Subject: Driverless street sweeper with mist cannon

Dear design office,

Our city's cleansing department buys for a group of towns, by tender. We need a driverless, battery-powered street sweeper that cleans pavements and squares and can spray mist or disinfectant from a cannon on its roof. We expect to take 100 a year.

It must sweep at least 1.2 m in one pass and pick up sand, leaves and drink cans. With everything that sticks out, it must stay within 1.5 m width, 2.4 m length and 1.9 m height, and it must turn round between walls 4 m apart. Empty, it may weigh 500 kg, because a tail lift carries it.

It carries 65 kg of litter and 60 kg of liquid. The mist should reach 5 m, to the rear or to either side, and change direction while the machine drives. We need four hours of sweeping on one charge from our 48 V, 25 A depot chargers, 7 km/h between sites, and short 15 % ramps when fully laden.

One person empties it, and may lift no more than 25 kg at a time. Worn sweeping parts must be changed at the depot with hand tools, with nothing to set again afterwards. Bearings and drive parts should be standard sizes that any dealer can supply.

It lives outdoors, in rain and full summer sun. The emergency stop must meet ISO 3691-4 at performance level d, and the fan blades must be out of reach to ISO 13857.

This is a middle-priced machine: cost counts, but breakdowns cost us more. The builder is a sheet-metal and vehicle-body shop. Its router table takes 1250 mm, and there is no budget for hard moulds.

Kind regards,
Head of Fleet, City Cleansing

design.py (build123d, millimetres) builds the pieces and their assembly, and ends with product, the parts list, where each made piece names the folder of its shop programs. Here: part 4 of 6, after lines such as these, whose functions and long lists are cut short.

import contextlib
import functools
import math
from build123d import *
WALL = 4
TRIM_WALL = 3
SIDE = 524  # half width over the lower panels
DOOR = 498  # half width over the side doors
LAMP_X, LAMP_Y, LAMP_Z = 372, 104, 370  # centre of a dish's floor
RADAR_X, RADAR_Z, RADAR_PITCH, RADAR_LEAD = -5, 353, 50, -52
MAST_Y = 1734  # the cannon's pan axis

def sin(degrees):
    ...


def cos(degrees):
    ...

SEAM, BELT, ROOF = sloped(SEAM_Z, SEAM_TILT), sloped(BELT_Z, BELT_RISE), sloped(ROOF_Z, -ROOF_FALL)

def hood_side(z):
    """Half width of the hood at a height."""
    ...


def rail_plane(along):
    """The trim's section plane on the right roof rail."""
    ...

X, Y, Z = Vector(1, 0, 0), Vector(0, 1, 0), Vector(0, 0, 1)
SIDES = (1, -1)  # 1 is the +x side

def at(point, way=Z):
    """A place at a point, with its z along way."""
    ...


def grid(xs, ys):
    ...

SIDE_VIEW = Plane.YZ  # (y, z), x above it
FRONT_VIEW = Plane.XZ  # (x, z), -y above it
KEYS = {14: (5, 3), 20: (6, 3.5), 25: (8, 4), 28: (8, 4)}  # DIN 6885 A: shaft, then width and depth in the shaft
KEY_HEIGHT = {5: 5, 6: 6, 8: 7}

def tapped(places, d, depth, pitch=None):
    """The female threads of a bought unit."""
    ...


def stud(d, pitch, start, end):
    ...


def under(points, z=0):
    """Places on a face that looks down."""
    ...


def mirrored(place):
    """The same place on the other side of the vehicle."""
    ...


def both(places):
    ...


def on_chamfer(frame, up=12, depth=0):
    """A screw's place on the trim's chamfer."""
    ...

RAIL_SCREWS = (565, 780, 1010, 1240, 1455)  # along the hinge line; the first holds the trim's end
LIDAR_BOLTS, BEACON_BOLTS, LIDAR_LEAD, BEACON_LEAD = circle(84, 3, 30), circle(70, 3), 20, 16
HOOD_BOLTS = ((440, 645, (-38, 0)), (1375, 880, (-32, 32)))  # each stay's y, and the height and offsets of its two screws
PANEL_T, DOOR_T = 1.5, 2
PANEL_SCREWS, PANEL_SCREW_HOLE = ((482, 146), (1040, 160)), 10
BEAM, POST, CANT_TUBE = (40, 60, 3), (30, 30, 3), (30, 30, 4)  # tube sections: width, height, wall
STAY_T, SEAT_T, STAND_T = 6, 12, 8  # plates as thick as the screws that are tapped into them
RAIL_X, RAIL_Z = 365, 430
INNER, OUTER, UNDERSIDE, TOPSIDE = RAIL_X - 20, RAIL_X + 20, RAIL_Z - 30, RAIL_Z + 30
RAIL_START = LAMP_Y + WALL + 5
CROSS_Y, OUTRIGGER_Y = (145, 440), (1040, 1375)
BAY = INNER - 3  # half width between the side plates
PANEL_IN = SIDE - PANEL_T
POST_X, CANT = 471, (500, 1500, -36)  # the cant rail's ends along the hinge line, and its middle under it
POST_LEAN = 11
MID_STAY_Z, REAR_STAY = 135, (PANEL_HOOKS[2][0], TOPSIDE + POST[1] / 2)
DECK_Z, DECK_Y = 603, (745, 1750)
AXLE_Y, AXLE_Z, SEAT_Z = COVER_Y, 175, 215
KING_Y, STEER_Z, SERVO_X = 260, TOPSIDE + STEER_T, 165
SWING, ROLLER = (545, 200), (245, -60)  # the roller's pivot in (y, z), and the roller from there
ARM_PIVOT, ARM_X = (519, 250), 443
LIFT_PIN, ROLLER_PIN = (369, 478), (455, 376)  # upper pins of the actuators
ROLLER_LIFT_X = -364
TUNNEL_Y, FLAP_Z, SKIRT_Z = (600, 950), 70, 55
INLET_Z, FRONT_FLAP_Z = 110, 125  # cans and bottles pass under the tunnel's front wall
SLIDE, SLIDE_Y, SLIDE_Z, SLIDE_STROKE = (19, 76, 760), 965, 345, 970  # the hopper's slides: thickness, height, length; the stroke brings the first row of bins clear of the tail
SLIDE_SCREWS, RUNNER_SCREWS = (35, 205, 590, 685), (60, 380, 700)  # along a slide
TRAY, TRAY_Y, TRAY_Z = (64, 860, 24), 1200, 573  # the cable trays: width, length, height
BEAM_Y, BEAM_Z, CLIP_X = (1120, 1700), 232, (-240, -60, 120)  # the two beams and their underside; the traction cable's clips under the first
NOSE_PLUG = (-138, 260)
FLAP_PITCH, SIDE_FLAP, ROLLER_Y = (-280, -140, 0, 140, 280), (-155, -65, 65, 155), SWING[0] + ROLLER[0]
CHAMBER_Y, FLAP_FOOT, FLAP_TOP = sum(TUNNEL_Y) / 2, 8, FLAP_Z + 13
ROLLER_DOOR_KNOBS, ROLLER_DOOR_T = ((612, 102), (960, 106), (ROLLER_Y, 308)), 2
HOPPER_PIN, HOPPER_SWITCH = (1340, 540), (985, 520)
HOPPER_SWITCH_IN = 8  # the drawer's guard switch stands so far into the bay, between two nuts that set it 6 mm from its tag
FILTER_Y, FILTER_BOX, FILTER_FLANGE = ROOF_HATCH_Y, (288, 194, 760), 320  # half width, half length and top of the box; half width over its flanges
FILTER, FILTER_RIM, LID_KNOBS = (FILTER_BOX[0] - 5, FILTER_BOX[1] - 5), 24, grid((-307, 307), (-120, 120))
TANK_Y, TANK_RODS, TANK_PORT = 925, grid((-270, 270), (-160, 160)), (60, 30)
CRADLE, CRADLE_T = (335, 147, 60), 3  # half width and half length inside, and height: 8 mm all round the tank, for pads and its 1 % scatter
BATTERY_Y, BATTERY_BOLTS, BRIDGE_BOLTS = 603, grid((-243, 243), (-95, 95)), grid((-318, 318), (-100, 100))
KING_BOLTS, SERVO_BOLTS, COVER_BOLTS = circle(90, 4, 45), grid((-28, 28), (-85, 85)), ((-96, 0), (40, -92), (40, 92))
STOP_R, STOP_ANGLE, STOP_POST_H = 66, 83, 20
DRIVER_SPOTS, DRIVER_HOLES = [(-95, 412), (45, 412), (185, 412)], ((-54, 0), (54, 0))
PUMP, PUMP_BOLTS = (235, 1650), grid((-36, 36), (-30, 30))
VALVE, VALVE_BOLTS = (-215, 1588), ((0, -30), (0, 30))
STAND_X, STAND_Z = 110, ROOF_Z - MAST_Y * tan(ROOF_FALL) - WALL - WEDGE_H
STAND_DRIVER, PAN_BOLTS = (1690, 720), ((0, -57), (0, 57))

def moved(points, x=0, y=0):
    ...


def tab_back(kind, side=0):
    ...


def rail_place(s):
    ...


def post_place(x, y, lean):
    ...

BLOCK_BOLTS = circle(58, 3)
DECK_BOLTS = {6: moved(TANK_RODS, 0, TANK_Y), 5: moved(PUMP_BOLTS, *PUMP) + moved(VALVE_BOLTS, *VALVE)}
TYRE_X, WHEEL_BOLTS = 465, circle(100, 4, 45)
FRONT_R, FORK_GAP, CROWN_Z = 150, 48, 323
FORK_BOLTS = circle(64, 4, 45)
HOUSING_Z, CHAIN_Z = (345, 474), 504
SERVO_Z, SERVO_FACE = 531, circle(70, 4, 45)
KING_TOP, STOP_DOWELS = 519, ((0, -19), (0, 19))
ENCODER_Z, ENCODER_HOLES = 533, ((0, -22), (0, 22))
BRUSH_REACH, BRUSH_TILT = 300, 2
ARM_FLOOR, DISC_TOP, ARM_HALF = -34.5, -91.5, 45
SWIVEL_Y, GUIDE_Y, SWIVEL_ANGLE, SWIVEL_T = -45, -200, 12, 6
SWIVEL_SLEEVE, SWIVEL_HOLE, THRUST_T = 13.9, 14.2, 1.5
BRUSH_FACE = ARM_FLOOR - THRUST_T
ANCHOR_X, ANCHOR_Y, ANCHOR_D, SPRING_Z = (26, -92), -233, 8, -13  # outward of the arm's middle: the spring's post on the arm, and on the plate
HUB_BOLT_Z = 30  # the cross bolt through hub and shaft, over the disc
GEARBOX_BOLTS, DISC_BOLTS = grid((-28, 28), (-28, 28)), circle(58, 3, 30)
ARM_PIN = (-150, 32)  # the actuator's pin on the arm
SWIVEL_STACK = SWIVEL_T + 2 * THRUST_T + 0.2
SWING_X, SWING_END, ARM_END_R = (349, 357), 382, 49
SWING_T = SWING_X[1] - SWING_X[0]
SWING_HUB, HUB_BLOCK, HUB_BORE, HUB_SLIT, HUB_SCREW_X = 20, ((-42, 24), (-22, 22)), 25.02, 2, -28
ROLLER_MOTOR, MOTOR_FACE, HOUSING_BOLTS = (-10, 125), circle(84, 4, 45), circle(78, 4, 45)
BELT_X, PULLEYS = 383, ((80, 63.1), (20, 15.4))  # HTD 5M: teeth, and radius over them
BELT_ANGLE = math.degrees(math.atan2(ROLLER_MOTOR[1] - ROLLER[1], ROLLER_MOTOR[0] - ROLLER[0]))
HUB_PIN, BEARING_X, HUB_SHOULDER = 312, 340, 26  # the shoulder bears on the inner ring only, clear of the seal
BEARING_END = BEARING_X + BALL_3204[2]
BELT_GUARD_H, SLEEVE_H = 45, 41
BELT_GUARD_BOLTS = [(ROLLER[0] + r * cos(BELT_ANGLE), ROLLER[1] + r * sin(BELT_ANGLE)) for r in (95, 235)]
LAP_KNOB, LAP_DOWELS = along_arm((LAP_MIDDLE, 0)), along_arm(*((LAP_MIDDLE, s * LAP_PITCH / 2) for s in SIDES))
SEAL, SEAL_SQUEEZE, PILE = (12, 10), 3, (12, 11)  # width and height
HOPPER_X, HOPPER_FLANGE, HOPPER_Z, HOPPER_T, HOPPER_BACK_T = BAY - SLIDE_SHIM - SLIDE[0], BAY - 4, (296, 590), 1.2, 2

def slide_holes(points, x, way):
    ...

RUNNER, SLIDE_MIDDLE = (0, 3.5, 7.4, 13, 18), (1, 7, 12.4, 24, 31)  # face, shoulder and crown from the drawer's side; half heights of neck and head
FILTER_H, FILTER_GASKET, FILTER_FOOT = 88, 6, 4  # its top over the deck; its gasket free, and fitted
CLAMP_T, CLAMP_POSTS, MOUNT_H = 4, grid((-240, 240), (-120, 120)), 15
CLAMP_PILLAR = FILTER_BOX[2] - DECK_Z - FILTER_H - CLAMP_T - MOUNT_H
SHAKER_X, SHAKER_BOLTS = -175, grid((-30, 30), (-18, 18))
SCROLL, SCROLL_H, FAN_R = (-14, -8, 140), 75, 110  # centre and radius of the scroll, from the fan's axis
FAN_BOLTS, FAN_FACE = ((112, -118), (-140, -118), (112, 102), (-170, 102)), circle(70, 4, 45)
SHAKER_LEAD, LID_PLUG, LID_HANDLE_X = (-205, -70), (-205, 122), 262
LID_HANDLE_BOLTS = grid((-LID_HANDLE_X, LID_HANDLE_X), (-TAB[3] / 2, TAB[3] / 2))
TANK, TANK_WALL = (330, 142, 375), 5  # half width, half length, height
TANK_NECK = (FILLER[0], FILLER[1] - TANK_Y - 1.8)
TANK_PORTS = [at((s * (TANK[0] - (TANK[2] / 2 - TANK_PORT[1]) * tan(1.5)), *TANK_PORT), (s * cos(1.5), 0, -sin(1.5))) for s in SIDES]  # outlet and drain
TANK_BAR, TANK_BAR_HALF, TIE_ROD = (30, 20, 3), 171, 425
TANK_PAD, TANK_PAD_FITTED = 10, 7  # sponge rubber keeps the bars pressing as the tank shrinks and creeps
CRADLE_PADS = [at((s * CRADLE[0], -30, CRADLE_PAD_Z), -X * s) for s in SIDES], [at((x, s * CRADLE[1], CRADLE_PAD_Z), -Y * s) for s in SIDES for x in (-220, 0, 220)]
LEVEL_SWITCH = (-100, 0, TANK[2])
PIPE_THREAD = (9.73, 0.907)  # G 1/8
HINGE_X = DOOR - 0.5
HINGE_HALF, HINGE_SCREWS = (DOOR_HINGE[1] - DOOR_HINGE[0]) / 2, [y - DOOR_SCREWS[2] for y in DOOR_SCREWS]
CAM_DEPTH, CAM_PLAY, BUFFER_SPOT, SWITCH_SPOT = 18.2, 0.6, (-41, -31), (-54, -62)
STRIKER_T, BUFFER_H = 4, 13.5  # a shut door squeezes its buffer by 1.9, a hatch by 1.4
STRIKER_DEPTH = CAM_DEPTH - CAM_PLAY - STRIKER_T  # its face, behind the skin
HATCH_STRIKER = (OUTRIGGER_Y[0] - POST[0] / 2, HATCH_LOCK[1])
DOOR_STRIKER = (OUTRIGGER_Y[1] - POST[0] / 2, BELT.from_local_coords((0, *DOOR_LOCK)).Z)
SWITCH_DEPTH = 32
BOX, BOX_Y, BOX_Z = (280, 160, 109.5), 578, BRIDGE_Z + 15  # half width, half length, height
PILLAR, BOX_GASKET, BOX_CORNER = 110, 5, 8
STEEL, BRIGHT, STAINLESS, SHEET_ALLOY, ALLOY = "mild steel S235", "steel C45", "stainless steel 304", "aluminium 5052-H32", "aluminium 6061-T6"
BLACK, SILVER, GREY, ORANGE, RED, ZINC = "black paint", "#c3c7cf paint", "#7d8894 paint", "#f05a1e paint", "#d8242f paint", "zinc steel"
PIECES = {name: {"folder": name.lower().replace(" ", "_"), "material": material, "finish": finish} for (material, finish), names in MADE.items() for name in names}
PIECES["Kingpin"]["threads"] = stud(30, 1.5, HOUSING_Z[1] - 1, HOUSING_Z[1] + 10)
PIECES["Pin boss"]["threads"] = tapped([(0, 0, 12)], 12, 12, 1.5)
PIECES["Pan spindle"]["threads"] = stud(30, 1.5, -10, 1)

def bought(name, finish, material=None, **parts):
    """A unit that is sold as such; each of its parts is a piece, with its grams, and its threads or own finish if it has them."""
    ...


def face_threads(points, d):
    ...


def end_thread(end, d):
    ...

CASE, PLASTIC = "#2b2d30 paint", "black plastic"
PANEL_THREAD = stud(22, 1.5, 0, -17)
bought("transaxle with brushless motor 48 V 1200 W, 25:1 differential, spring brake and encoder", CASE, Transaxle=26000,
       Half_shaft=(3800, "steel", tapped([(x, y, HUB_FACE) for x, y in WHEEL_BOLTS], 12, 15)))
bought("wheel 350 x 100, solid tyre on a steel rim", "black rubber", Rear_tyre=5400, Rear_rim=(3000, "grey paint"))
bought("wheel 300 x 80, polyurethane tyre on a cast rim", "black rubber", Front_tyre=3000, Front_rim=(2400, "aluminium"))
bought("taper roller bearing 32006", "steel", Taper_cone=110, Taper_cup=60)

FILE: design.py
bought("ball bearing 6204-2RS", "steel", Bearing_inner=40, Bearing_outer=66)
bought("double-row angular contact ball bearing 3204-2RS", "steel", Roller_bearing_inner=62, Roller_bearing_outer=98)
bought("stainless ball bearing S6006-2RS", "stainless steel", Pan_bearing_inner=45, Pan_bearing_outer=70)
bought("shaft seal 40 x 55 x 7 NBR", "black rubber", "rubber NBR", Kingpin_seal=14)
bought("self-locking ring nut KMK 6", "steel", Ring_nut=(60, tapped([(0, 0, 9)], 30, 9, 1.5)))
bought("Nilos ring for a 32006", ZINC, Grease_ring=4)
bought("servo gear motor 48 V 200 W, 50:1 planetary", CASE, Steering_servo=(4200, face_threads(SERVO_FACE, 6)), Steering_servo_shaft=(260, "steel", end_thread(-34, 8)))
bought("sprocket 08B 26 teeth, bored and keyed 25, with two dowel holes", "steel", Kingpin_sprocket=720)
bought("sprocket 08B 13 teeth, bored and keyed 20", "steel", Servo_sprocket=190)
bought("roller chain 08B, 46 links with a connecting link", "blackened steel", Chain=410)
bought("absolute magnetic encoder 24 V, CAN in and out", PLASTIC, Steering_encoder=60)
bought("magnet screw M8 for the encoder", ZINC, Magnet_screw=(16, stud(8, 1.25, 0, -18)))
bought("shaft end washer 8.5 x 32 x 3", ZINC, End_washer=18)
bought("shaft end washer 8.5 x 26 x 3", ZINC, Idler_washer=11)
bought("shaft end washer 5.3 x 20 x 2", ZINC, Small_washer=5)
bought("gear motor 48 V 90 W, flat brushless motor on a 25:1 planetary head, IP65", CASE, Brush_motor=(2100, face_threads(GEARBOX_BOLTS, 6)), Brush_motor_shaft=(340, "steel", end_thread(-68, 8)))
bought("side brush 450, PP bristles in a plastic disc", "#4a4d52 plastic", "PP", Brush_disc=520, Bristles=(600, "#26272a plastic"))
PIECES["Bristles"]["flexible"] = True
for piece, stroke in (("Brush actuator", 50), ("Roller actuator", 30)):
    bought(f"linear actuator 24 V 40 W 1000 N, stroke {stroke}, self-locking screw, end switches, position potentiometer", CASE, **{piece: 780, f"{piece} rod": (150, "stainless steel")})
bought("roller brush 280 x 646, PP bristles on a plastic core", PLASTIC, "PP", Roller_core=2300, Roller_bristles=1900)
bought("motor 48 V 800 W brushless, 2400 rpm", CASE, Roller_motor=(5800, face_threads(MOTOR_FACE, 6)), Roller_motor_shaft=(160, "steel", end_thread(-45.5, 5)))
bought("timing pulley HTD 5M 80 teeth, bored and keyed 20", "aluminium", Roller_pulley=480)
bought("timing pulley HTD 5M 20 teeth, bored and keyed 14", "steel", Motor_pulley=110)
bought("timing belt HTD 890-5M, 20 wide", "black rubber", "rubber CR", Belt=70)
bought("pleated polyester panel filter 566 x 378, 3.8 m2, with grips and a sponge gasket", "white plastic", Filter=3900, Filter_gasket=(30, "black foam"))
PIECES["Filter gasket"]["material"] = "foam"
bought("vibration motor 24 V 30 W", CASE, Shaker=700)
bought("motor 48 V 350 W brushless, 3000 rpm, IP65", CASE, Fan_motor=(2500, face_threads(FAN_FACE, 6)), Fan_motor_shaft=(150, "steel", end_thread(-43.5, 5)))
bought("motor 48 V 350 W brushless, 5500 rpm, IP65", CASE, Cannon_motor=(2300, face_threads(FAN_FACE, 6)), Cannon_motor_shaft=(150, "steel", end_thread(-43.5, 5)))
bought("radial fan wheel 220, backward blades on a metal hub, bored and keyed 14, balanced G6.3", PLASTIC, "PA6-GF30", Suction_wheel=520)
bought("axial impeller 195, seven blades on a metal hub, bored and keyed 14, balanced G6.3 for 6000 rpm", PLASTIC, "PA6-GF30", Cannon_impeller=340)
bought("over-extending telescopic slide 760, stroke 970, three members, 19 x 76, 120 kg a pair, with end stops", ZINC, Slide_middle=1400,
       Hopper_slide=(2100, tapped(slide_holes(SLIDE_SCREWS, SLIDE[0], X), 6, 6.5)), Hopper_runner=(950, tapped(slide_holes(RUNNER_SCREWS, 0, -X), 6, RUNNER[2])))
bought("slotted shims 50 x 70 for M6, 0.5 to 6 to suit", "aluminium", Slide_shim=25)
bought("self-adhesive hollow D seal 12 x 10, EPDM sponge, 60 N a metre, 810 long, mitred", "black foam", "foam", Mouth_seal=30)
bought("self-adhesive hollow D seal 12 x 10, EPDM sponge, 60 N a metre, 672 long", "black foam", "foam", Back_seal=25)
bought("self-adhesive pile weatherstrip 12 x 11 with a centre fin", "black felt", "felt", Deck_seal=20)
bought("double-sided self-adhesive acrylic foam tape 12 x 1, 1075 long", "black foam", "foam", Cover_tape=10)
bought("plastic thrust washer 14 x 26 x 1.5", PLASTIC, Thrust_washer=0.8)
bought("spring anchor M5, 8 x 28, two grooves", "stainless steel", Spring_anchor=(11, stud(5, 0.8, 0, -4)))
bought("bonded rubber bush 6 x 16 x 12 with a steel sleeve", "black rubber", Torque_bush=8)
bought("shim ring DIN 988 10 x 20, 0.5 to 1.5 to suit", "stainless steel", Yoke_shim=2)
bought("large washer ISO 7093 M5", "stainless steel", Guard_washer=1.5)
bought("cushioned P-clip 16, M6", ZINC, Cable_clip=12)
bought("star knob M6 x 16", PLASTIC, Knob=(22, stud(6, 1, 0, -16)))
bought("push-in tank outlet for a 12 hose, polypropylene", PLASTIC, "PP", Tank_fitting=6)
bought("push-in drain cock, polypropylene", PLASTIC, "PP", Drain_cock=14)
bought("push-in float level switch", PLASTIC, "PP", Level_switch=45)
bought("deck filler M44 with vented cap", PLASTIC, "PP", Filler=(90, stud(44, 1.5, 0, -22)))
bought("diaphragm pump 24 V 60 W, 8 bar, with strainer and pressure switch", PLASTIC, Pump=1500)
bought("solenoid valve 24 V 6 W, normally shut", PLASTIC, Valve=260)
bought("hollow-shaft gear motor 24 V 20 W, 600:1 (spur 10:1, self-locking worm 60:1), with limit switches and position potentiometer", CASE,
       Pan_gearmotor=1700, Pan_gearmotor_hub=(310, "steel"))
bought("clamp lever M8 x 16", PLASTIC, Clamp_lever=(60, stud(8, 1.25, 0, -16)))
bought("mist nozzle G1/8, stainless, 0.17 L/min at 8 bar", "stainless steel", STAINLESS, Nozzle=(9, stud(*PIPE_THREAD, 0, -6)))
bought("push-in fitting G1/8 x 8, stainless", "stainless steel", STAINLESS, Hose_fitting=(14, stud(*PIPE_THREAD, 0, -6)))
bought("rubber grommet 8 x 12", "black rubber", "rubber EPDM", Grommet=1)
bought("rubber grommet 16 x 19", "black rubber", "rubber EPDM", Large_grommet=2)
bought("slit two-hole sealing grommet 19, for leads of 7 and 8, IP65", "black rubber", "rubber EPDM", Mast_grommet=3)
bought("rubber grommet 37 x 44", "black rubber", "rubber EPDM", Neck_grommet=8)
bought(f"self-adhesive rubber buffer 10 x {BUFFER_H}", "black rubber", "rubber EPDM", Buffer=1)
bought("large washer ISO 7093 M6, captive on its screw", "stainless steel", Panel_washer=3)
bought("self-adhesive rubber washer 5.3 x 12 x 0.8", "black rubber", "rubber EPDM", Nose_pad=0.1)
bought("LED headlamp 24 V 18 W", "chrome", Headlamp=180, Headlamp_lens=(50, "#dfe8c8 plastic"))
for hand in ("left", "right"):
    bought(f"LED arrow bar 24 V 3 W, {hand}", "#2a2c2e plastic", **{f"Light bar {hand}": 110, f"White arrows {hand}": (3, "white plastic"), f"Amber arrows {hand}": (1, "#f0b020 plastic")})
    bought(f"self-adhesive foam gasket of the {hand} arrow bar", "black foam", "foam", **{f"Bar gasket {hand}": 2})
bought("radar 77 GHz 24 V 4 W, CAN with terminator", PLASTIC, Radar=(170, tapped(under([(s * RADAR_PITCH / 2, 0) for s in SIDES]), 5, 12)))
bought("lidar, 16 beams, 12 V 12 W, Ethernet, with a sealed socket", "#0c1622 plastic", Lidar=(720, tapped(under(LIDAR_BOLTS), 5, 12)), Lidar_cap=(150, "aluminium"))
bought("LED beacon 24 V 6 W, with a sealed socket", "#d81e14 plastic", Beacon=(260, tapped(under(BEACON_BOLTS), 5, 12)))
bought("satellite and radio antenna, M22", GREY, Antenna=(160, PANEL_THREAD))
bought("emergency stop button M22, two break contacts", "red plastic", Stop_button=(70, PANEL_THREAD))
bought("push button M22, one make contact", "blue plastic", Reset_button=(40, PANEL_THREAD))
bought("charge socket M22 58 V 25 A, with cap, and two break contacts that the plug opens", PLASTIC, Charge_socket=(95, PANEL_THREAD))
bought("coded safety switch M22 24 V 0.5 W, two channels in and out, range 16 mm, IP67", "yellow plastic", Guard_switch=(40, PANEL_THREAD))
bought("self-adhesive passive RFID tag 26 x 4, coded", "yellow plastic", Switch_tag=3)
bought("battery isolator M22 58 V 150 A", "red plastic", Isolator=(180, PANEL_THREAD))
bought("ultrasonic sensor M22 24 V, CAN in and out, switchable terminator", PLASTIC, Sonar=(25, PANEL_THREAD))
for d in (22, 25, 44):
    bought(f"panel nut M{d} x 1.5", PLASTIC, **{f"Panel nut M{d}": (d // 5, tapped([(0, 0, 4)], d, 4, 1.5))})
for width, length in ((5, 18), (5, 22), (6, 20), (6, 32), (8, 28), (8, 36)):
    bought(f"parallel key DIN 6885 A {width} x {KEY_HEIGHT[width]} x {length}", "steel", **{f"Key {width}x{length}": round(width * KEY_HEIGHT[width] * length / 130)})
bought("torque hinge 68 x 48, 1 N m", ORANGE, Hatch_hinge=30, Hatch_hinge_leaf=22)
bought("torque hinge 68 x 72, offset 5, 4 N m", "stainless steel", Roof_hinge=70, Roof_hinge_leaf=55)
bought("one-way torque hinge strip 860, 21 N m against closing", "stainless steel", Door_hinge=650,
       Door_hinge_leaf=(500, tapped([at((DOOR - DOOR_T - HINGE_X, y, -17), X) for y in HINGE_SCREWS], 4, 4)))
bought("quarter-turn cam lock M22 with loop handle and detent", "chrome", Lock=(45, PANEL_THREAD), Lock_handle=(35, tapped(under([(0, 0)], -CAM_DEPTH - 2.8), 5, 12)))
bought("straight cam 45 for the lock", ZINC, Lock_cam=22)
bought("spring index plunger GN 617 M12 x 1.5, pin 6, without rest position", ZINC, Plunger=(22, stud(12, 1.5, 0, -15)), Plunger_pin=(16, PLASTIC))
bought("bridge handle, 100 centres", PLASTIC, Pull_handle=40)
bought("lithium iron phosphate battery 48 V 100 Ah, with protection board and thermistors", CASE, Battery=46000)
bought("rubber mount M6 22 x 15", "black rubber", Rubber_mount=(18, stud(6, 1, 0, -12) + stud(6, 1, 15, 27)))
bought("spacer pillar M6 x 110", ZINC, Lid_pillar=(66, tapped([(0, 0, PILLAR), at((0, 0, 0), -Z)], 6, 14)))
bought("spacer pillar M6 x 50", ZINC, Clamp_pillar=(27, tapped([(0, 0, CLAMP_PILLAR), at((0, 0, 0), -Z)], 6, 14)))
bought("spacer pillar M3 x 10", ZINC, Board_pillar=(2, tapped([(0, 0, 10)], 3, 7) + stud(3, 0.5, 0, -5)))
bought("split cable gland M25 with a multi-hole insert, for leads that carry their plugs", PLASTIC, Gland=(22, stud(25, 1.5, 0, -8)))
bought("two-channel brushless driver 48 V 2 x 25 A, CAN in and out, potted, with sealed plugs, IP65", "aluminium", Motor_driver=380)
bought("fanless computer 12 V 60 W", CASE, Computer=2200)
bought("DC converter 48 V to 24 V 15 A", "aluminium", Converter_24_V=330)
bought("DC converter 48 V to 12 V 10 A", "aluminium", Converter_12_V=330)
bought("safety relay 24 V 3 W, two channels, monitored reset, four outputs and a signal contact", "yellow plastic", Safety_relay=240)
bought("power relay 24 V DC 25 A, force-guided contacts, coil 24 V 2 W", PLASTIC, Drive_relay=130)
bought("receiver of a radio emergency stop 24 V 1 W, two break contacts", "yellow plastic", Stop_receiver=120)
bought("sealed plug and socket, 12 ways of 13 A, keyed, on a bracket", "grey plastic", Harness_plug=70)
bought("filter fan 80, 24 V 6 W, 45 m3/h through its mats, IP54", PLASTIC, Box_fan=190)
bought("exit filter 80, IP54", PLASTIC, Box_filter=45)
bought("inertial and satellite unit 12 V 3 W", "aluminium", Navigation_unit=190)
bought("traction controller 48 V 100 A, CAN in and out, two-channel safe torque off that also cuts its brake output, IP65", "aluminium", Traction_controller=1700)
bought("contactor 48 V 150 A with precharge and a mirror contact, coil 24 V 2 W held", PLASTIC, Contactor=420)
bought("fuse 125 A 58 V in its holder", PLASTIC, Main_fuse=110)
bought("fuse block 58 V, eight switched and two live ways, with return bar", PLASTIC, Fuse_block=330)
for kind, d, end in (("Rivet nut", 5, 1.9), ("Rivet nut", 6, 1.9), ("Closed rivet nut", 4, 2.4), ("Closed rivet nut", 5, 2.4)):
    bought(f"{kind.lower()} M{d}, flush head", ZINC, **{f"{kind} M{d}": (d - 3, tapped([(0, 0, -0.7 * d)], d, (end - 0.7) * d))})
PIECES |= {"Stop dowel": {"bought": "ISO2338 6x16"}, "Lap dowel": {"bought": "ISO2338 8x18"}, "Tie rod": {"bought": f"ROD M6x{TIE_ROD}"},
           "Drive pin": {"bought": "ISO2338 8x55"}, "Arm clip": {"bought": "DIN6799 9"}, "Clevis clip": {"bought": "DIN6799 6"}}


# ---------------------------------------------------------------- putting it together
PLACES, BODIES, JOINS, JOINTS, LOOPS, STOPS, SPRINGS = {}, {"frame": []}, [], [], [], [], []
BENCHES = [[]]  # the order of assembly, and that of each group in hand
CAP, BUTTON, HEX, GRUB = ("Cap screw", "ISO4762"), ("Button screw", "ISO7380"), ("Bolt", "ISO4017"), ("Set screw", "ISO4026")
FLIP = Rot(180, 0, 0)
HANDS = {1: "left", -1: "right"}  # as it drives


def out(place):
    """The way a place's z points."""
    return Plane(place).z_dir


def copy(piece, place, body="frame", **joined):
    """Sets a copy on a body, with its joins to others; gives its name."""
    PLACES.setdefault(piece, []).append(place)
    name = f"{piece}-{len(PLACES[piece])}"
    BODIES.setdefault(body, []).append(name)
    JOINS.extend([name, other, kind] for kind, others in joined.items() for other in ([others] if isinstance(others, str) else others))
    return name


def step(names, way, travel=None, **more):
    """The copies come from a way, or along a path of several moves."""
    BENCHES[-1].append({"put": names, **({"path": way} if isinstance(way, list) else {"from": way, "travel": travel}), **more})


def fit(piece, place, way, travel=None, body="frame", **joined):
    name = copy(piece, place, body, **joined)
    step([name], way, travel)
    return name


def push(piece, place, travel, body="frame", **joined):
    """A piece that comes along its own z; against it if travel is negative."""
    return fit(piece, place, out(place) * math.copysign(1, travel), abs(travel), body, **joined)


@contextlib.contextmanager
def bench(group, way, travel=None):
    """What is fitted here is built aside, and goes in as one."""
    BENCHES.append([])
    yield
    steps = BENCHES.pop()
    BENCHES[-1].append({"group": group, "steps": steps})
    step([f"@{group}"], way, travel)


def fasten(piece, places, travel, body, *then, **joined):
    """Each comes along its own z; then gives the further moves of a way that turns."""
    ways = {}
    for place in places:
        ways.setdefault(tuple(round(v, 6) for v in out(place)), []).append(copy(piece, place, body, **joined))
    for way, names in ways.items():
        step(names, [Vector(way) * travel, *then] if then else way, travel)
    return [name for names in ways.values() for name in names]


def screws(kind, d, length, places, body="frame", *then):
    """Where it has no lock nut, a screw goes in with medium thread-locker, which is not listed as a join"""
    PIECES[piece := f"{kind[0]} M{d}x{length}"] = {"bought": f"{kind[1]} M{d}x{length}", "finish": "stainless steel" if kind is BUTTON else ZINC}
    return fasten(piece, places, length + 1, body, *then)


def nuts(d, places, body="frame", *then):
    PIECES[piece := f"Lock nut M{d}"] = {"bought": f"ISO10511 M{d}", "finish": ZINC}
    return fasten(piece, places, 2 * d + 2, body, *then)


def rivet_nuts(d, places, wall, *then, kind="Rivet nut"):
    fasten(f"{kind} M{d}", places, 3 * d, "frame", *then, crimp=wall)


def pattern(place, points, z=0, flip=False):
    """Places at points on a plane z above a place; flipped, they look down."""
    return [place * Pos(x, y, z) * (FLIP if flip else Pos()) for x, y in points]


def sidewise(s, x, t):
    """For a piece drawn in (y, z), t thick, that lies outward of x."""
    return SIDE_VIEW.offset(x if s > 0 else -x - t).location


def turn(s):
    return Rot(0, 0, 90 - 90 * s)


def hinge(name, on, place, *ends, **more):
    """The body of that name turns about the place's z."""
    JOINTS.append({"name": name, "type": "hinge", "on": on, "moves": name, "at": place.position, "axis": out(place), **({"range": ends} if ends else {}), **more})


def key(width, length, shaft_place, d, middle, body):
    place = shaft_place * Pos(d / 2 - KEYS[d][1], 0, middle)
    return fit(f"Key {width}x{length}", place, Plane(place).x_dir, 8, body)


def end_screw(place, d, body, washer=None):
    """Washer and screw that hold a hub on its shaft; the place's z points off the hub's face."""
    piece, t, length = {8: ("End washer", 3, 20), 5: ("Small washer", 2, 12)}[d]
    push(washer or piece, place, 10, body)
    screws(CAP, d, length, [place * Pos(0, 0, t)], body)


def motor(piece, place, on, body, way, travel=None):
    step([copy(piece, place, on), copy(f"{piece} shaft", place, body)], way, travel)


def bearing(place, way, travel, fixed, turning, kind="Bearing"):
    """fixed and turning are the body of the outer and of the inner ring, each with its joins."""
    step([copy(f"{kind} outer", place, fixed[0], **fixed[1]), copy(f"{kind} inner", place, turning[0], **turning[1])], way, travel)


def in_panel(piece, place, wall, d=22, body="frame", depth=60):
    """A fitting through a panel, with its nut."""
    name = push(piece, place, depth, body)
    push(f"Panel nut M{d}", place * Pos(0, 0, -wall) * FLIP, depth, body)
    return name


def switch_place(s, x, y, z):
    """On the axis of the guard switch of the striker at (y, z)."""
    return at((s * x, y + SWITCH_SPOT[0], z + SWITCH_SPOT[1]), X * s)


def weld_chassis():
    """MIG fillet welds in a jig, the long seams stitched; powder coated as one."""
    rails = {1: fit("Rail left", rail_place(1), Z, 100)}
    cross = [fit("Cross tube", at((-INNER, y, RAIL_Z), X), Z, 100, weld=rails[1]) for y in CROSS_Y]
    rails[-1] = fit("Rail right", rail_place(-1), -X, 100, weld=cross)
    steering = fit("Steering plate", Pos(0, 0, TOPSIDE), Z, 50, weld=cross)
    for s in SIDES:
        push("Stop post", Pos(s * STOP_R * sin(STOP_ANGLE), KING_Y - STOP_R * cos(STOP_ANGLE), STEER_Z), 50, weld=steering)
    tray = fit("Battery tray", Pos(0, BATTERY_Y, TOPSIDE), Z, 60, weld=rails.values())
    sides = [fit(f"Side plate {HANDS[s]}", sidewise(s, BAY, 3), [-X * s * 8, -Z * 620], weld=rails[s]) for s in SIDES]
    push("Pin boss", at((INNER, *HOPPER_PIN), X), 200, weld=sides[0])
    fit("Tunnel hood", Pos(), [Y * 150, -Z * 620], weld=sides)
    back = fit("Tunnel back", FRONT_VIEW.offset(-TUNNEL_Y[1]).location, Z, 600, weld=sides)
    beams = [fit("Rear beam", at((-BAY, y, BEAM_Z + BEAM[1] / 2), X), -Z, 300, weld=sides) for y in BEAM_Y]
    for s, side in zip(SIDES, sides):
        fit("Cable tray", Pos(s * INNER, TRAY_Y, TRAY_Z) * turn(s), X * s, 100, weld=side)
    deck = fit("Deck", Pos(0, 0, DECK_Z - 3), Z, 50, weld=[*sides, back])
    walls = [fit("Filter wall", Pos(0, FILTER_Y) * turn(s) * FRONT_VIEW.offset(FILTER_BOX[1]).location, Z, 200, weld=deck) for s in SIDES]
    cradle = [fit("Tank wall", TANK_PLACE * turn(-s) * FRONT_VIEW.offset(CRADLE[1]).location, Z, 100, weld=deck) for s in SIDES]
    legs, flanges, carriers, stays, strikers = [], [], {}, {}, []
    for k, s in enumerate(SIDES):
        flanges.append(fit("Filter side", Pos(0, FILTER_Y) * turn(s), Z, 200, weld=[deck, *walls]))
        fit("Tank stop", TANK_PLACE * sidewise(s, CRADLE[0], CRADLE_T), Z, 100, weld=[deck, *cradle])
        legs.append(fit("Stand leg", sidewise(s, STAND_X, 4), Z, 450, weld=[deck, walls[1]]))
        for kind, carrier in (("stand", legs[k]), ("rail", rails[s])):
            push("Tail tab", tab_back(kind, k).location, 50, weld=carrier)
        fit("Nose plate", at((s * LAMP_X, RAIL_START, LAMP_Z), -Y), -Y, 50, weld=rails[s])
        post = fit("Axle post", Pos(s * RAIL_X, AXLE_Y, SEAT_Z + SEAT_T), -Z, 400, weld=[rails[s], sides[k]])
        fit("Axle seat", Pos(s * RAIL_X, AXLE_Y, SEAT_Z) * turn(s), -Z, 200, weld=post)
        front = fit("Front outrigger", at((s * OUTER, CROSS_Y[1], RAIL_Z), X * s), X * s, 50, weld=rails[s])
        mid, rear = (fit("Outrigger", at((s * OUTER, y, RAIL_Z), X * s), X * s, 50, weld=rails[s]) for y in OUTRIGGER_Y)
        for x in (-38, 32):
            fit("Arm hanger", sidewise(s, ARM_X + x, 6), -Z, 400, weld=front)
        for x in (-10.5, 6.5):
            fit("Lift lug", sidewise(s, ARM_X + x, 4), -Y, 400, weld=front)
        for piece, (y, _, _), foot in zip(("Front hood stay", "Rear hood stay"), HOOD_BOLTS, (front, rear)):
            x = hood_side(TOPSIDE) - WALL - 0.05
            fit(piece, Plane((x - STAY_T if s > 0 else -x, y, TOPSIDE + (s < 0) * STAY_T * sin(1)), Y, (cos(1), 0, s * sin(1))).location, Z, 600, weld=foot)
        posts = [fit(piece, post_place(s * POST_X, y, lean), Z, 600, weld=foot) for piece, y, lean, foot in (("Front post", CROSS_Y[1], POST_LEAN, front), ("Rear post", OUTRIGGER_Y[1], 0, rear))]
        cant = fit("Cant rail", BELT.location * at((s * POST_X, CANT[0], CANT[2]), Y) * turn(s), Z, 200, weld=posts)
        carriers[s] = fit("Trim carrier", BELT.location * Pos(0, RAIL_SCREWS[2]) * turn(s), Z, 200, weld=cant)
        fit("Front stay", sidewise(s, PANEL_IN - STAY_T, STAY_T), X * s, 50, weld=front)
        stays[s] = fit("Mid stay", Pos(s * (PANEL_IN - 15), OUTRIGGER_Y[0], MID_STAY_Z) * turn(s), X * s, 50, weld=mid)
        for skin, spot, holder in ((SIDE, HATCH_STRIKER, stays[s]), (DOOR, DOOR_STRIKER, posts[1])):
            face = skin - STRIKER_DEPTH
            striker = fit("Striker", sidewise(s, face - STRIKER_T, STRIKER_T) * Pos(*spot), X * s, 80, weld=holder)
            strikers.append((striker, at((s * face, *moved([BUFFER_SPOT], *spot)[0]), X * s), switch_place(s, face, *spot)))
        stay = fit("Rear stay", at((s * INNER, *REAR_STAY), X * s), X * s, 250, weld=rails[s])
        fit("Stay cap", sidewise(s, PANEL_IN - STAY_T, STAY_T) * Pos(*REAR_STAY), X * s, 50, weld=stay)
    for x in (-10.5, 6.5):
        fit("Roller lug", SIDE_VIEW.offset(ROLLER_LIFT_X + x).location, -Z, 400, weld=rails[-1])
    fit("Stand top", Pos(0, MAST_Y, STAND_Z - STAND_T), Z, 50, weld=legs)
    # after coating
    rivet_nuts(6, pattern(Pos(0, BATTERY_Y), BATTERY_BOLTS + BRIDGE_BOLTS, TOPSIDE + 3), tray)
    rivet_nuts(6, [at((-INNER, y, z), -X) for y, z in ROLLER_DOOR_KNOBS], sides[1])
    clips = pattern(Pos(0, BEAM_Y[0], BEAM_Z), [(x, 0) for x in CLIP_X], flip=True)
    rivet_nuts(6, clips, beams[0])
    fasten("Cable clip", clips, 20, "frame")
    screws(CAP, 6, 12, [p * Pos(0, 0, 2) for p in clips])
    for d, points in DECK_BOLTS.items():
        rivet_nuts(d, pattern(Pos(), points, DECK_Z), deck, *([Y * 30, Z * 500] if d == 5 else []))
    for s, flange in zip(SIDES, flanges):
        rivet_nuts(6, pattern(Pos(0, FILTER_Y), [(x, y) for x, y in LID_KNOBS if x * s > 0], FILTER_BOX[2]), flange)
        rivet_nuts(6, [at((s * PANEL_IN, *PANEL_SCREWS[1]), X * s)], stays[s])
        rivet_nuts(5, [p for p in both([on_chamfer(rail_plane(y), 22, TRIM_WALL) for y in RAIL_SCREWS]) if p.position.X * s > 0], carriers[s])
    for striker, buffer, switch in strikers:
        push("Buffer", buffer, 30, glue=striker)
        in_panel("Guard switch", switch, STRIKER_T, depth=SWITCH_DEPTH + 2)
    hole = at((BAY, *HOPPER_SWITCH), -X)
    with bench("hopper switch", -X, SWITCH_DEPTH + 2):
        push("Guard switch", hole * Pos(0, 0, HOPPER_SWITCH_IN), 50)
        push("Panel nut M22", hole, -SWITCH_DEPTH - 2)
    push("Panel nut M22", at((INNER, *HOPPER_SWITCH), X), SWITCH_DEPTH + 2)
    return back, deck


def fit_steering():
    king, (low, high), wheel = Pos(0, KING_Y, 0), HOUSING_Z, at((0, KING_Y, FRONT_R), X)
    with bench("fork", -Z, 600):
        with bench("fork weldment", Z, 50):
            crown = push("Fork crown", king * Pos(0, 0, CROWN_Z - 10), 50, "steering")
            for s in SIDES:
                fit("Fork leg", sidewise(s, FORK_GAP, 8) * Pos(KING_Y, FRONT_R), -Z, 50, "steering", weld=crown)
        pin = push("Kingpin", king, 50, "steering")
        screws(CAP, 8, 20, pattern(king, FORK_BOLTS, CROWN_Z - 10, True), "steering")
        with bench("front wheel", -Z, 320):
            step([rim := copy("Front rim", wheel, "front wheel"), copy("Front tyre", wheel, "front wheel")], X, 100)
            push("Front axle", wheel, 150, "steering")
            for s in SIDES:
                side = at(wheel.position, X * s)
                bearing(side * Pos(0, 0, 31), X * s, 30, ("front wheel", {"press": rim}), ("steering", {}))
                push("Axle spacer", side * Pos(0, 0, 45), 10, "steering")
        screws(HEX, 12, 30, [at((s * (FORK_GAP + 8), KING_Y, FRONT_R), X * s) for s in SIDES], "steering")
        lower, upper = king * Pos(0, 0, low + 7), king * Pos(0, 0, high) * FLIP
        seal = copy("Kingpin seal", king * Pos(0, 0, low), press="Kingpin housing-1")
        step([seal], Z, 200)
        push("Taper cone", lower, 200, "steering", press=pin)
        with bench("kingpin housing", Z, 200):
            housing = push("Kingpin housing", king, 50)
            push("Taper cup", lower, -40, press=housing)
            push("Taper cup", upper, -40, press=housing)
        push("Taper cone", upper, -70, "steering")
        push("Grease ring", king * Pos(0, 0, high), 60, "steering")
        push("Ring nut", king * Pos(0, 0, high + 0.3), 60, "steering")
    screws(CAP, 8, 20, pattern(king, KING_BOLTS, STEER_Z))
    key(8, 28, king, 25, 501, "steering")
    with bench("stop arm", Z, 60):
        arm = push("Stop arm", king * Pos(0, 0, high + 10), 50, "steering")
        fasten("Stop dowel", pattern(king, STOP_DOWELS, high + 10), 10, "steering", press=arm)
    push("Kingpin sprocket", king * Pos(0, 0, CHAIN_Z), 60, "steering")
    push("End washer", king * Pos(0, 0, CHAIN_Z + 16), 20, "steering")
    push("Magnet screw", king * Pos(0, 0, CHAIN_Z + 19), 30, "steering")
    stand, servo = Pos(SERVO_X, KING_Y, STEER_Z), Pos(SERVO_X, KING_Y, SERVO_Z)
    with bench("steering servo", Z, 600):
        push("Servo stand", stand, 50)
        motor("Steering servo", servo, "frame", "steering servo", Z, 50)
        screws(CAP, 6, 16, pattern(servo, SERVO_FACE, -4, True))
        key(6, 20, servo, 20, -22, "steering servo")
        push("Servo sprocket", Pos(SERVO_X, KING_Y, CHAIN_Z), -60, "steering servo")
        end_screw(Pos(SERVO_X, KING_Y, CHAIN_Z - 8) * FLIP, 8, "steering servo")
    BENCHES[-1].append({"put": [copy("Chain", king * Pos(0, 0, CHAIN_Z))], "in_place": "threaded"})
    screws(HEX, 8, 12, pattern(stand, SERVO_BOLTS, 4))
    with bench("steering cover", Z, 600):
        push("Steering cover", king * Pos(0, 0, STEER_Z), 50)
        boxed("Steering encoder", king * Pos(0, 0, ENCODER_Z), ENCODER_HOLES)
        nuts(4, pattern(king, ENCODER_HOLES, ENCODER_Z - 3, True))
    screws(CAP, 5, 12, pattern(king, COVER_BOLTS, STEER_Z + 5))
    for spot in DRIVER_SPOTS:
        boxed("Motor driver", Pos(*spot, STEER_Z), DRIVER_HOLES, 4, 10)
    boxed("Harness plug", Pos(*NOSE_PLUG, STEER_Z) * Rot(0, 0, 90), DRIVER_HOLES, 4, 10)
    hinge("steering", "frame", king, -65, 65)
    hinge("steering servo", "frame", servo)
    hinge("front wheel", "steering", wheel)


def boxed(piece, place, points, d=4, length=12, foot=4, way=None):
    """A unit on its foot plate, with its screws."""
    name = fit(piece, place, way or out(place), 200)
    screws(CAP, d, length, pattern(place, points, foot))
    return name


def fit_axle():
    axle = Pos(0, AXLE_Y, AXLE_Z)
    ends = {s: at(axle.position, X * s) for s in SIDES}
    step([copy("Transaxle", axle)] + [copy("Half shaft", ends[s], f"{HANDS[s]} wheel") for s in SIDES], -Z, 300)
    screws(HEX, 12, 35, pattern(axle, grid((-RAIL_X - 7, RAIL_X + 7), (-48, 48)), 20, True))
    for s, end in ends.items():
        body, wheel = f"{HANDS[s]} wheel", end * Pos(0, 0, TYRE_X)
        step([copy("Rear rim", wheel, body), copy("Rear tyre", wheel, body)], X * s, 150)
        screws(HEX, 12, 20, pattern(wheel, WHEEL_BOLTS, -4), body)
        hinge(body, "frame", at(wheel.position, X))


def pinned(place, grip, body, piece="Clevis"):
    """A headed pin along the place's z, with its clip."""
    fit(f"{piece} pin", place, [out(place) * (grip + 6), -Y * 100, -Z * 500] if place.position.X < 0 < out(place).X else out(place), grip + 10, body)
    clip = place * Pos(0, 0, -grip - {"Clevis": 0.75, "Arm": 1.12}[piece]) * Rot(0, 0, 90 if Plane(place).y_dir.Z > 0 else -90)
    fit(f"{piece} clip", clip, -Z, 20, body)


def actuator(name, piece, top, eye, side, arm, lifts, stroke, way):
    """It hangs on the frame at top, and its rod is pinned to an arm at eye; its motor lies toward side.
    The controller lowers a brush until its motor draws the set current; the stroke under zero makes up for worn bristles."""
    case = Plane(top, X * side, top - eye).location
    step([copy(piece, case, f"{name} case"), copy(f"{piece} rod", Plane(eye, X * side, top - eye).location, name)], way, 400)
    hinge(f"{name} case", "frame", at(top, X))
    JOINTS.append({"name": name, "type": "slide", "on": f"{name} case", "moves": name, "at": eye, "axis": lifts, "range": stroke})
    LOOPS.append({"between": [name, arm], "at": eye, "axis": X})


ROLLER_AXIS = at((0, SWING[0] + ROLLER[0], SWING[1] + ROLLER[1]), X)
ROLLER_FACE = at((SWING_X[0], SWING[0] + ROLLER_MOTOR[0], SWING[1] + ROLLER_MOTOR[1]), -X)


def fit_flap(flap, t, kind, face, wall, points, place=None):
    """A rubber flap, t thick, under its strip; face is the wall's, with its z toward the flap."""
    fit(f"{flap} flap", place or face, -Z, 150)
    fit(f"{kind} strip", face * Pos(0, 0, t), -Z, 150)
    ends = [pattern(face, [(x, 0) for x in points], t + 2), pattern(face, [(x, 0) for x in points], -wall, True)]
    heads, backs = ends if kind == "Cross" else ends[::-1]
    screws(BUTTON, 5, 16, heads)
    nuts(5, backs)

def fit_roller():
    fit("Roller door", sidewise(-1, INNER, ROLLER_DOOR_T), -Z, 320)
    fasten("Knob", [at((-INNER - ROLLER_DOOR_T, y, z), -X) for y, z in ROLLER_DOOR_KNOBS], 18, "frame")
    fit_flap("Front", 2, "Cross", Plane((0, TUNNEL_Y[0], FRONT_FLAP_Z), X, -Y).location, 2, FLAP_PITCH)
    fit_flap("Cross", 4, "Cross", Plane((0, TUNNEL_Y[1], FLAP_Z), -X, Y).location, 2, FLAP_PITCH)
    for x, way, wall in ((BAY, -1, 3), (-INNER, 1, ROLLER_DOOR_T)):
        fit_flap("Side", 4, "Side", Plane((x, CHAMBER_Y, FLAP_Z), Y * way, X * way).location, wall, SIDE_FLAP, sidewise(way, x * way, 4))
    for s in SIDES:
        block = at((s * BAY, *SWING), X * s)
        fit("Pivot block", block, [-X * s * 10, -Z * 250])
        screws(BUTTON, 5, 20, pattern(block, BLOCK_BOLTS, 3), "frame", X * s * 10, -Z * 250)
        nuts(5, pattern(block, BLOCK_BOLTS, -8, True), "frame", -X * s * 20, -Z * 250)
    bar = push("Swing shaft", at((0, *SWING), X), 1000, "swing")
    on_lap = lambda points, x: [at((-x, y, z), -X) for y, z in moved(points, *SWING)]
    for s, piece in zip(SIDES, ("Drive arm", "Lift lever")):
        with bench(piece.lower(), [X * s * 35, -Z * 400]):
            arm = push(piece, sidewise(s, SWING_X[0], SWING_T) * Pos(*SWING), 50, "swing")
            fit("Swing hub", sidewise(s, SWING_X[1], SWING_HUB) * Pos(*SWING), X * s, 50, "swing", weld=arm, clamp=bar)
            if s < 0:
                fasten("Lap dowel", on_lap(LAP_DOWELS, SWING_X[0]), 20, "swing", press=arm)
        middle = Pos(s * (SWING_X[1] + SWING_HUB / 2), *SWING)
        screws(CAP, 8, 40, pattern(middle, [(0, HUB_SCREW_X)], HUB_BLOCK[1][0], True), "swing")
        screws(GRUB, 8, 10, pattern(middle, [(0, 0)], -25 / 2 - 10, True), "swing")
    step([copy("Roller core", ROLLER_AXIS, "roller"), copy("Roller bristles", ROLLER_AXIS, "roller")], -Z, 300)
    for s, piece in zip(SIDES, ("Drive hub", "Idler hub")):
        axis, lap = at(ROLLER_AXIS.position, X * s), SWING_T * (s < 0)
        if lap:
            fit("Idler arm", sidewise(s, SWING_X[1], SWING_T) * Pos(*SWING), -X, 100, "swing")
            fasten("Knob", on_lap(LAP_KNOB, SWING_X[1] + lap), 18, "swing")
        with bench(piece.lower(), X * s, 250):
            hub = push(piece, axis, 50, "roller")
            fit("Drive pin", axis * at((-27.5, 0, HUB_PIN), X), Y, 60, "roller", press=hub)
            with bench(f"{piece.lower()} bearing", X * s, 80):
                housing = push("Roller housing", axis * Pos(0, 0, SWING_X[1] + lap), 50, "swing")
                bearing(axis * Pos(0, 0, BEARING_X + lap), -X * s, 30, ("swing", {"press": housing}), ("roller", {}), "Roller bearing")
        screws(CAP, 6, 16, pattern(axis, HOUSING_BOLTS, SWING_X[1] + lap + 8), "swing")
        if lap:
            end_screw(axis * Pos(0, 0, BEARING_END + lap), 8, "roller", "Idler washer")
    motor("Roller motor", ROLLER_FACE, "swing", "roller motor", [-X * 60, -Y * 75, -Z * 400])
    screws(HEX, 6, 20, pattern(ROLLER_FACE, MOTOR_FACE, -8, True), "swing", Y * 70, X * 300)
    push("Pulley spacer", ROLLER_AXIS * Pos(0, 0, BEARING_END), 60, "roller")
    key(6, 20, ROLLER_AXIS, 20, BELT_X - 1, "roller")
    push("Roller pulley", ROLLER_AXIS * Pos(0, 0, BELT_X), 200, "roller")
    end_screw(ROLLER_AXIS * Pos(0, 0, BELT_X + 12), 8, "roller")
    key(5, 18, ROLLER_FACE, 14, -33, "roller motor")
    push("Motor pulley", ROLLER_FACE * Pos(0, 0, SWING_X[0] - BELT_X), -200, "roller motor")
    end_screw(ROLLER_FACE * Pos(0, 0, SWING_X[0] - BELT_X - 12) * FLIP, 5, "roller motor")
    BENCHES[-1].append({"put": [copy("Belt", ROLLER_AXIS * Pos(0, 0, BELT_X) * Rot(0, 0, BELT_ANGLE), "swing")], "in_place": "wound"})  # looped on while the motor is slid in
    top, eye = Vector(ROLLER_LIFT_X, *ROLLER_PIN), Vector(ROLLER_LIFT_X, ROLLER_PIN[0], SWING[1])
    actuator("roller lift", "Roller actuator", top, eye, 1, "swing", -Z, [-9, 21], [-Y * 55, -Z * 400])
    pinned(at(top + X * 10.5, X), 21.3, "frame")
    pinned(at(eye + X * 15, X), 21.3, "swing")
    hinge("swing", "frame", at((0, *SWING), X))
    hinge("roller", "swing", ROLLER_AXIS * FLIP)
    hinge("roller motor", "swing", ROLLER_FACE)


def fit_belt_guard():
    guard = sidewise(1, SWING_X[1], BELT_GUARD_H) * Pos(*SWING)
    push("Belt guard", guard, 250, "swing")
    fasten("Guard sleeve", pattern(guard, BELT_GUARD_BOLTS), 50, "swing")
    fasten("Panel washer", pattern(guard, BELT_GUARD_BOLTS, SLEEVE_H), 10, "swing")
    screws(BUTTON, 6, 50, pattern(guard, BELT_GUARD_BOLTS, SLEEVE_H + 1.6), "swing")


def arm_place(s):
    return Pos(s * ARM_X, *ARM_PIVOT) * Rot(BRUSH_TILT, 0, 0)


def fit_side_brush(s):
    arm, swivel, brush, pivot = f"{HANDS[s]} arm", f"{HANDS[s]} swivel", f"{HANDS[s]} brush", arm_place(s)
    face, disc = pivot * Pos(0, -BRUSH_REACH, BRUSH_FACE), pivot * Pos(0, -BRUSH_REACH, DISC_TOP)
    below = lambda depth: pattern(pivot, [(0, SWIVEL_Y), (0, GUIDE_Y)], ARM_FLOOR - depth, True)
    hooks = [(pivot * Pos(s * x, ANCHOR_Y, SPRING_Z)).position for x in (ANCHOR_X[0] - ANCHOR_D / 2, ANCHOR_X[1] + ANCHOR_D / 2)]
    for k, side in enumerate((-s, s)):
        fit("Arm bush", at(pivot.position + X * side * 38, X * side), [X * side * 7, Z * 25, Y * 40, X * s * 200] if side != s else X * s, 60, press=f"Arm hanger-{k + 2 - s}")
    with bench(arm, -Z, 400):
        with bench(f"{arm} weldment", Z, 50):
            channel = push("Brush arm", pivot, 50, arm)
            for x in (-10.5, 6.5):
                fit("Arm lug", pivot * SIDE_VIEW.offset(x).location, out(pivot), 100, arm, weld=channel)
        sleeves = fasten("Swivel sleeve", below(0), 20, arm)
        fasten("Thrust washer", below(0), 20, arm)
        plate = fit("Swivel plate", pivot * Pos(0, 0, BRUSH_FACE - SWIVEL_T / 2) * Rot(0, 90 - 90 * s, 0) * Pos(0, 0, -SWIVEL_T / 2), -out(pivot), 30, swivel)
        fasten("Thrust washer", below(SWIVEL_STACK - THRUST_T), 20, arm)
        fasten("End washer", below(SWIVEL_STACK), 20, arm)
        screws(HEX, 8, 30, below(SWIVEL_STACK + 3), arm)
        nuts(8, [p * FLIP for p in below(-4)], arm)
        for x, z, body in zip(ANCHOR_X, (ARM_FLOOR + 4, BRUSH_FACE), (arm, swivel)):
            push("Spring anchor", pivot * Pos(s * x, ANCHOR_Y, z), 10, body)
        spring = fit("Swivel spring", at(hooks[0], -X * s), out(pivot), 50, arm)
        motor("Brush motor", face, swivel, brush, out(face), 100)
        screws(HEX, 6, 16, pattern(face, GEARBOX_BOLTS, -SWIVEL_T, True), swivel)
        key(6, 32, face, 20, -40, brush)
        push("Brush hub", disc, -70, brush)
        end_screw(disc * Pos(0, 0, -14) * FLIP, 8, brush)
        screws(CAP, 6, 45, [disc * at((0, -16, HUB_BOLT_Z), -Y)], brush)
        nuts(6, [disc * at((0, 16, HUB_BOLT_Z), Y)], brush)
    pinned(at(pivot.position + X * s * ARM_HALF, X * s), 2 * ARM_HALF + 0.3, "frame", "Arm")
    top, eye = Vector(s * ARM_X, *LIFT_PIN), (pivot * Pos(0, *ARM_PIN)).position
    actuator(f"{HANDS[s]} lift", "Brush actuator", top, eye, s, arm, (top - eye).normalized(), [-15, 35], [-Y * 45, Z * 400])
    pinned(at(top + X * s * 10.5, X * s), 21.3, "frame")
    pinned(at(eye + X * s * 10.5, X * s), 21.3, arm)
    step([copy("Brush disc", disc, brush), copy("Bristles", disc, brush)], -out(disc), 200)
    screws(CAP, 6, 16, pattern(disc, DISC_BOLTS, -13, True), brush)
    hinge(arm, "frame", at(pivot.position, -X))
    hinge(swivel, arm, below(0)[0] if s > 0 else below(0)[0] * FLIP, 0, SWIVEL_ANGLE)
    hinge(brush, swivel, disc if s < 0 else disc * FLIP)
    STOPS.extend({"joint": swivel, "at": end, "between": [plate, sleeves[1]]} for end in (0, SWIVEL_ANGLE))
    SPRINGS.append({"copy": spring, "from": [arm, hooks[0]], "to": [swivel, hooks[1]]})


def fan(piece, drive, face, on, body, t):
    """A motor on a plate t thick, with the wheel on its shaft."""
    motor(drive, face, on, body, out(face), 350)
    screws(BUTTON, 6, 12, pattern(face, FAN_FACE, -t, True), on)
    key(5, 22, face, 14, -28, body)
    push(piece, face, -120, body)
    end_screw(face * Pos(0, 0, -44) * FLIP, 5, body)
    hinge(body, on, face * FLIP)


FAN_Z = FILTER_BOX[2] + 3 + SCROLL_H + 3


def fit_filter(back, deck):
    fit("Mouth seal", Plane((0, TUNNEL_Y[1], 0), -X, Y).location, Y, 1000, glue=back)
    fit("Back seal", at((0, DECK_Y[1], DECK_Z + 4 + SEAL[0] / 2), Y), Y, 300, glue=deck)
    for s in SIDES:
        fit("Deck seal", Pos(s * (HOPPER_FLANGE - 2 - PILE[0] / 2), 0, DECK_Z - 3 - PILE[1]), [-Z * 20, Y * 1000], glue=deck)
    place, lid = Pos(0, FILTER_Y, DECK_Z), Pos(0, FILTER_Y, FILTER_BOX[2])
    clamp, plug = place * Pos(0, 0, FILTER_H), lid * Pos(*LID_PLUG, 3) * Rot(0, 0, -90)
    step([panel := copy("Filter", place), copy("Filter gasket", place * Pos(0, 0, FILTER_FOOT - FILTER_GASKET), glue=panel)], Z, 500)
    with bench("filter lid", Z, 400):
        with bench("suction fan", Z, 100):
            with bench("fan housing", Z, 50):
                plate = push("Fan plate", Pos(0, FILTER_Y, FAN_Z - 3), 50)
                scroll = push("Fan scroll", lid * Pos(0, 0, 3), -50, weld=plate)
                push("Outlet guard", lid * Pos(0, 0, 3), -100, weld=[plate, scroll])
            fan("Suction wheel", "Fan motor", Pos(0, FILTER_Y, FAN_Z), "frame", "suction fan", 3)
        fasten("Fan spacer", pattern(lid, FAN_BOLTS, 3 + SCROLL_H, True), 80, "frame")
        with bench("bare lid", -Z, 50):
            sheet = push("Filter lid", lid, 50)
            rivet_nuts(6, pattern(lid, [*FAN_BOLTS, *LID_HANDLE_BOLTS], 3), sheet)
            rivet_nuts(4, pattern(plug, DRIVER_HOLES), sheet, kind="Closed rivet nut")
        screws(CAP, 6, 90, pattern(Pos(0, FILTER_Y, FAN_Z), FAN_BOLTS))
        fasten("Pull handle", pattern(lid, [(s * LID_HANDLE_X, 0) for s in SIDES], 3), 20, "frame")
        screws(BUTTON, 6, 20, pattern(lid, LID_HANDLE_BOLTS, 3 + 8))
        push("Grommet", lid * Pos(*SHAKER_LEAD, 3), 20, press=sheet)
        boxed("Harness plug", plug, DRIVER_HOLES)
        with bench("filter clamp", -Z, 100):
            push("Filter clamp", clamp, 50)
            boxed("Shaker", clamp * Pos(SHAKER_X, 0, CLAMP_T), SHAKER_BOLTS, 5, 16)
            nuts(5, pattern(clamp, moved(SHAKER_BOLTS, SHAKER_X), 0, True))
            fasten("Rubber mount", pattern(clamp, CLAMP_POSTS, CLAMP_T), 14, "frame")
            nuts(6, pattern(clamp, CLAMP_POSTS, 0, True))
            fasten("Clamp pillar", pattern(clamp, CLAMP_POSTS, CLAMP_T + MOUNT_H), 14, "frame")
        screws(BUTTON, 6, 12, pattern(lid, CLAMP_POSTS, 3))
    fasten("Knob", pattern(lid, LID_KNOBS, 3), 18, "frame")


TANK_PLACE = Pos(0, TANK_Y, DECK_Z)


def fit_liquid():
    for piece, places in zip(("Tank stop", "Tank wall"), CRADLE_PADS):
        for k, place in enumerate(places):
            push("Cradle pad", TANK_PLACE * place, 20, glue=f"{piece}-{1 + 2 * k // len(places)}")
    with bench("tank", Z, 500):
        tank = push("Tank", TANK_PLACE, 50)
        for piece, port, travel in zip(("Tank fitting", "Drain cock", "Level switch"), (*TANK_PORTS, Pos(*LEVEL_SWITCH)), (15, 15, 345)):
            push(piece, TANK_PLACE * port * Pos(0, 0, 2.5), travel, press=push("Large grommet", TANK_PLACE * port, 10, press=tank))
        push("Neck grommet", TANK_PLACE * Pos(*TANK_NECK, TANK[2] + 25), 10, press=tank)
    fasten("Tie rod", pattern(TANK_PLACE, TANK_RODS, TIE_ROD - 11), 450, "frame")
    foot = TANK[2] + TANK_PAD_FITTED
    for x, _ in TANK_RODS[::2]:
        with bench(f"{HANDS[x // abs(x)]} tank bar", Z, 100):
            bar = fit("Tank bar", TANK_PLACE * at((x, -TANK_BAR_HALF, foot + TANK_BAR[1] / 2), Y), Z, 50)
            push("Tank pad", TANK_PLACE * Pos(x, 0, foot - TANK_PAD), -20, glue=bar)
    nuts(6, pattern(TANK_PLACE, TANK_RODS, foot + TANK_BAR[1]))
    boxed("Harness plug", mirrored(STAND_FACE) * Rot(0, 0, 90), DRIVER_HOLES, 4, 10)
    boxed("Pump", Pos(*PUMP, DECK_Z), PUMP_BOLTS, 5, 16, 6)
    boxed("Valve", Pos(*VALVE, DECK_Z), VALVE_BOLTS, 5, 16, way=Y + 2 * Z)


BOX_PLACE, STAND_FACE = Pos(0, BOX_Y, BOX_Z), at((-STAND_X - 4, *STAND_DRIVER), -X) * Rot(0, 0, 90)
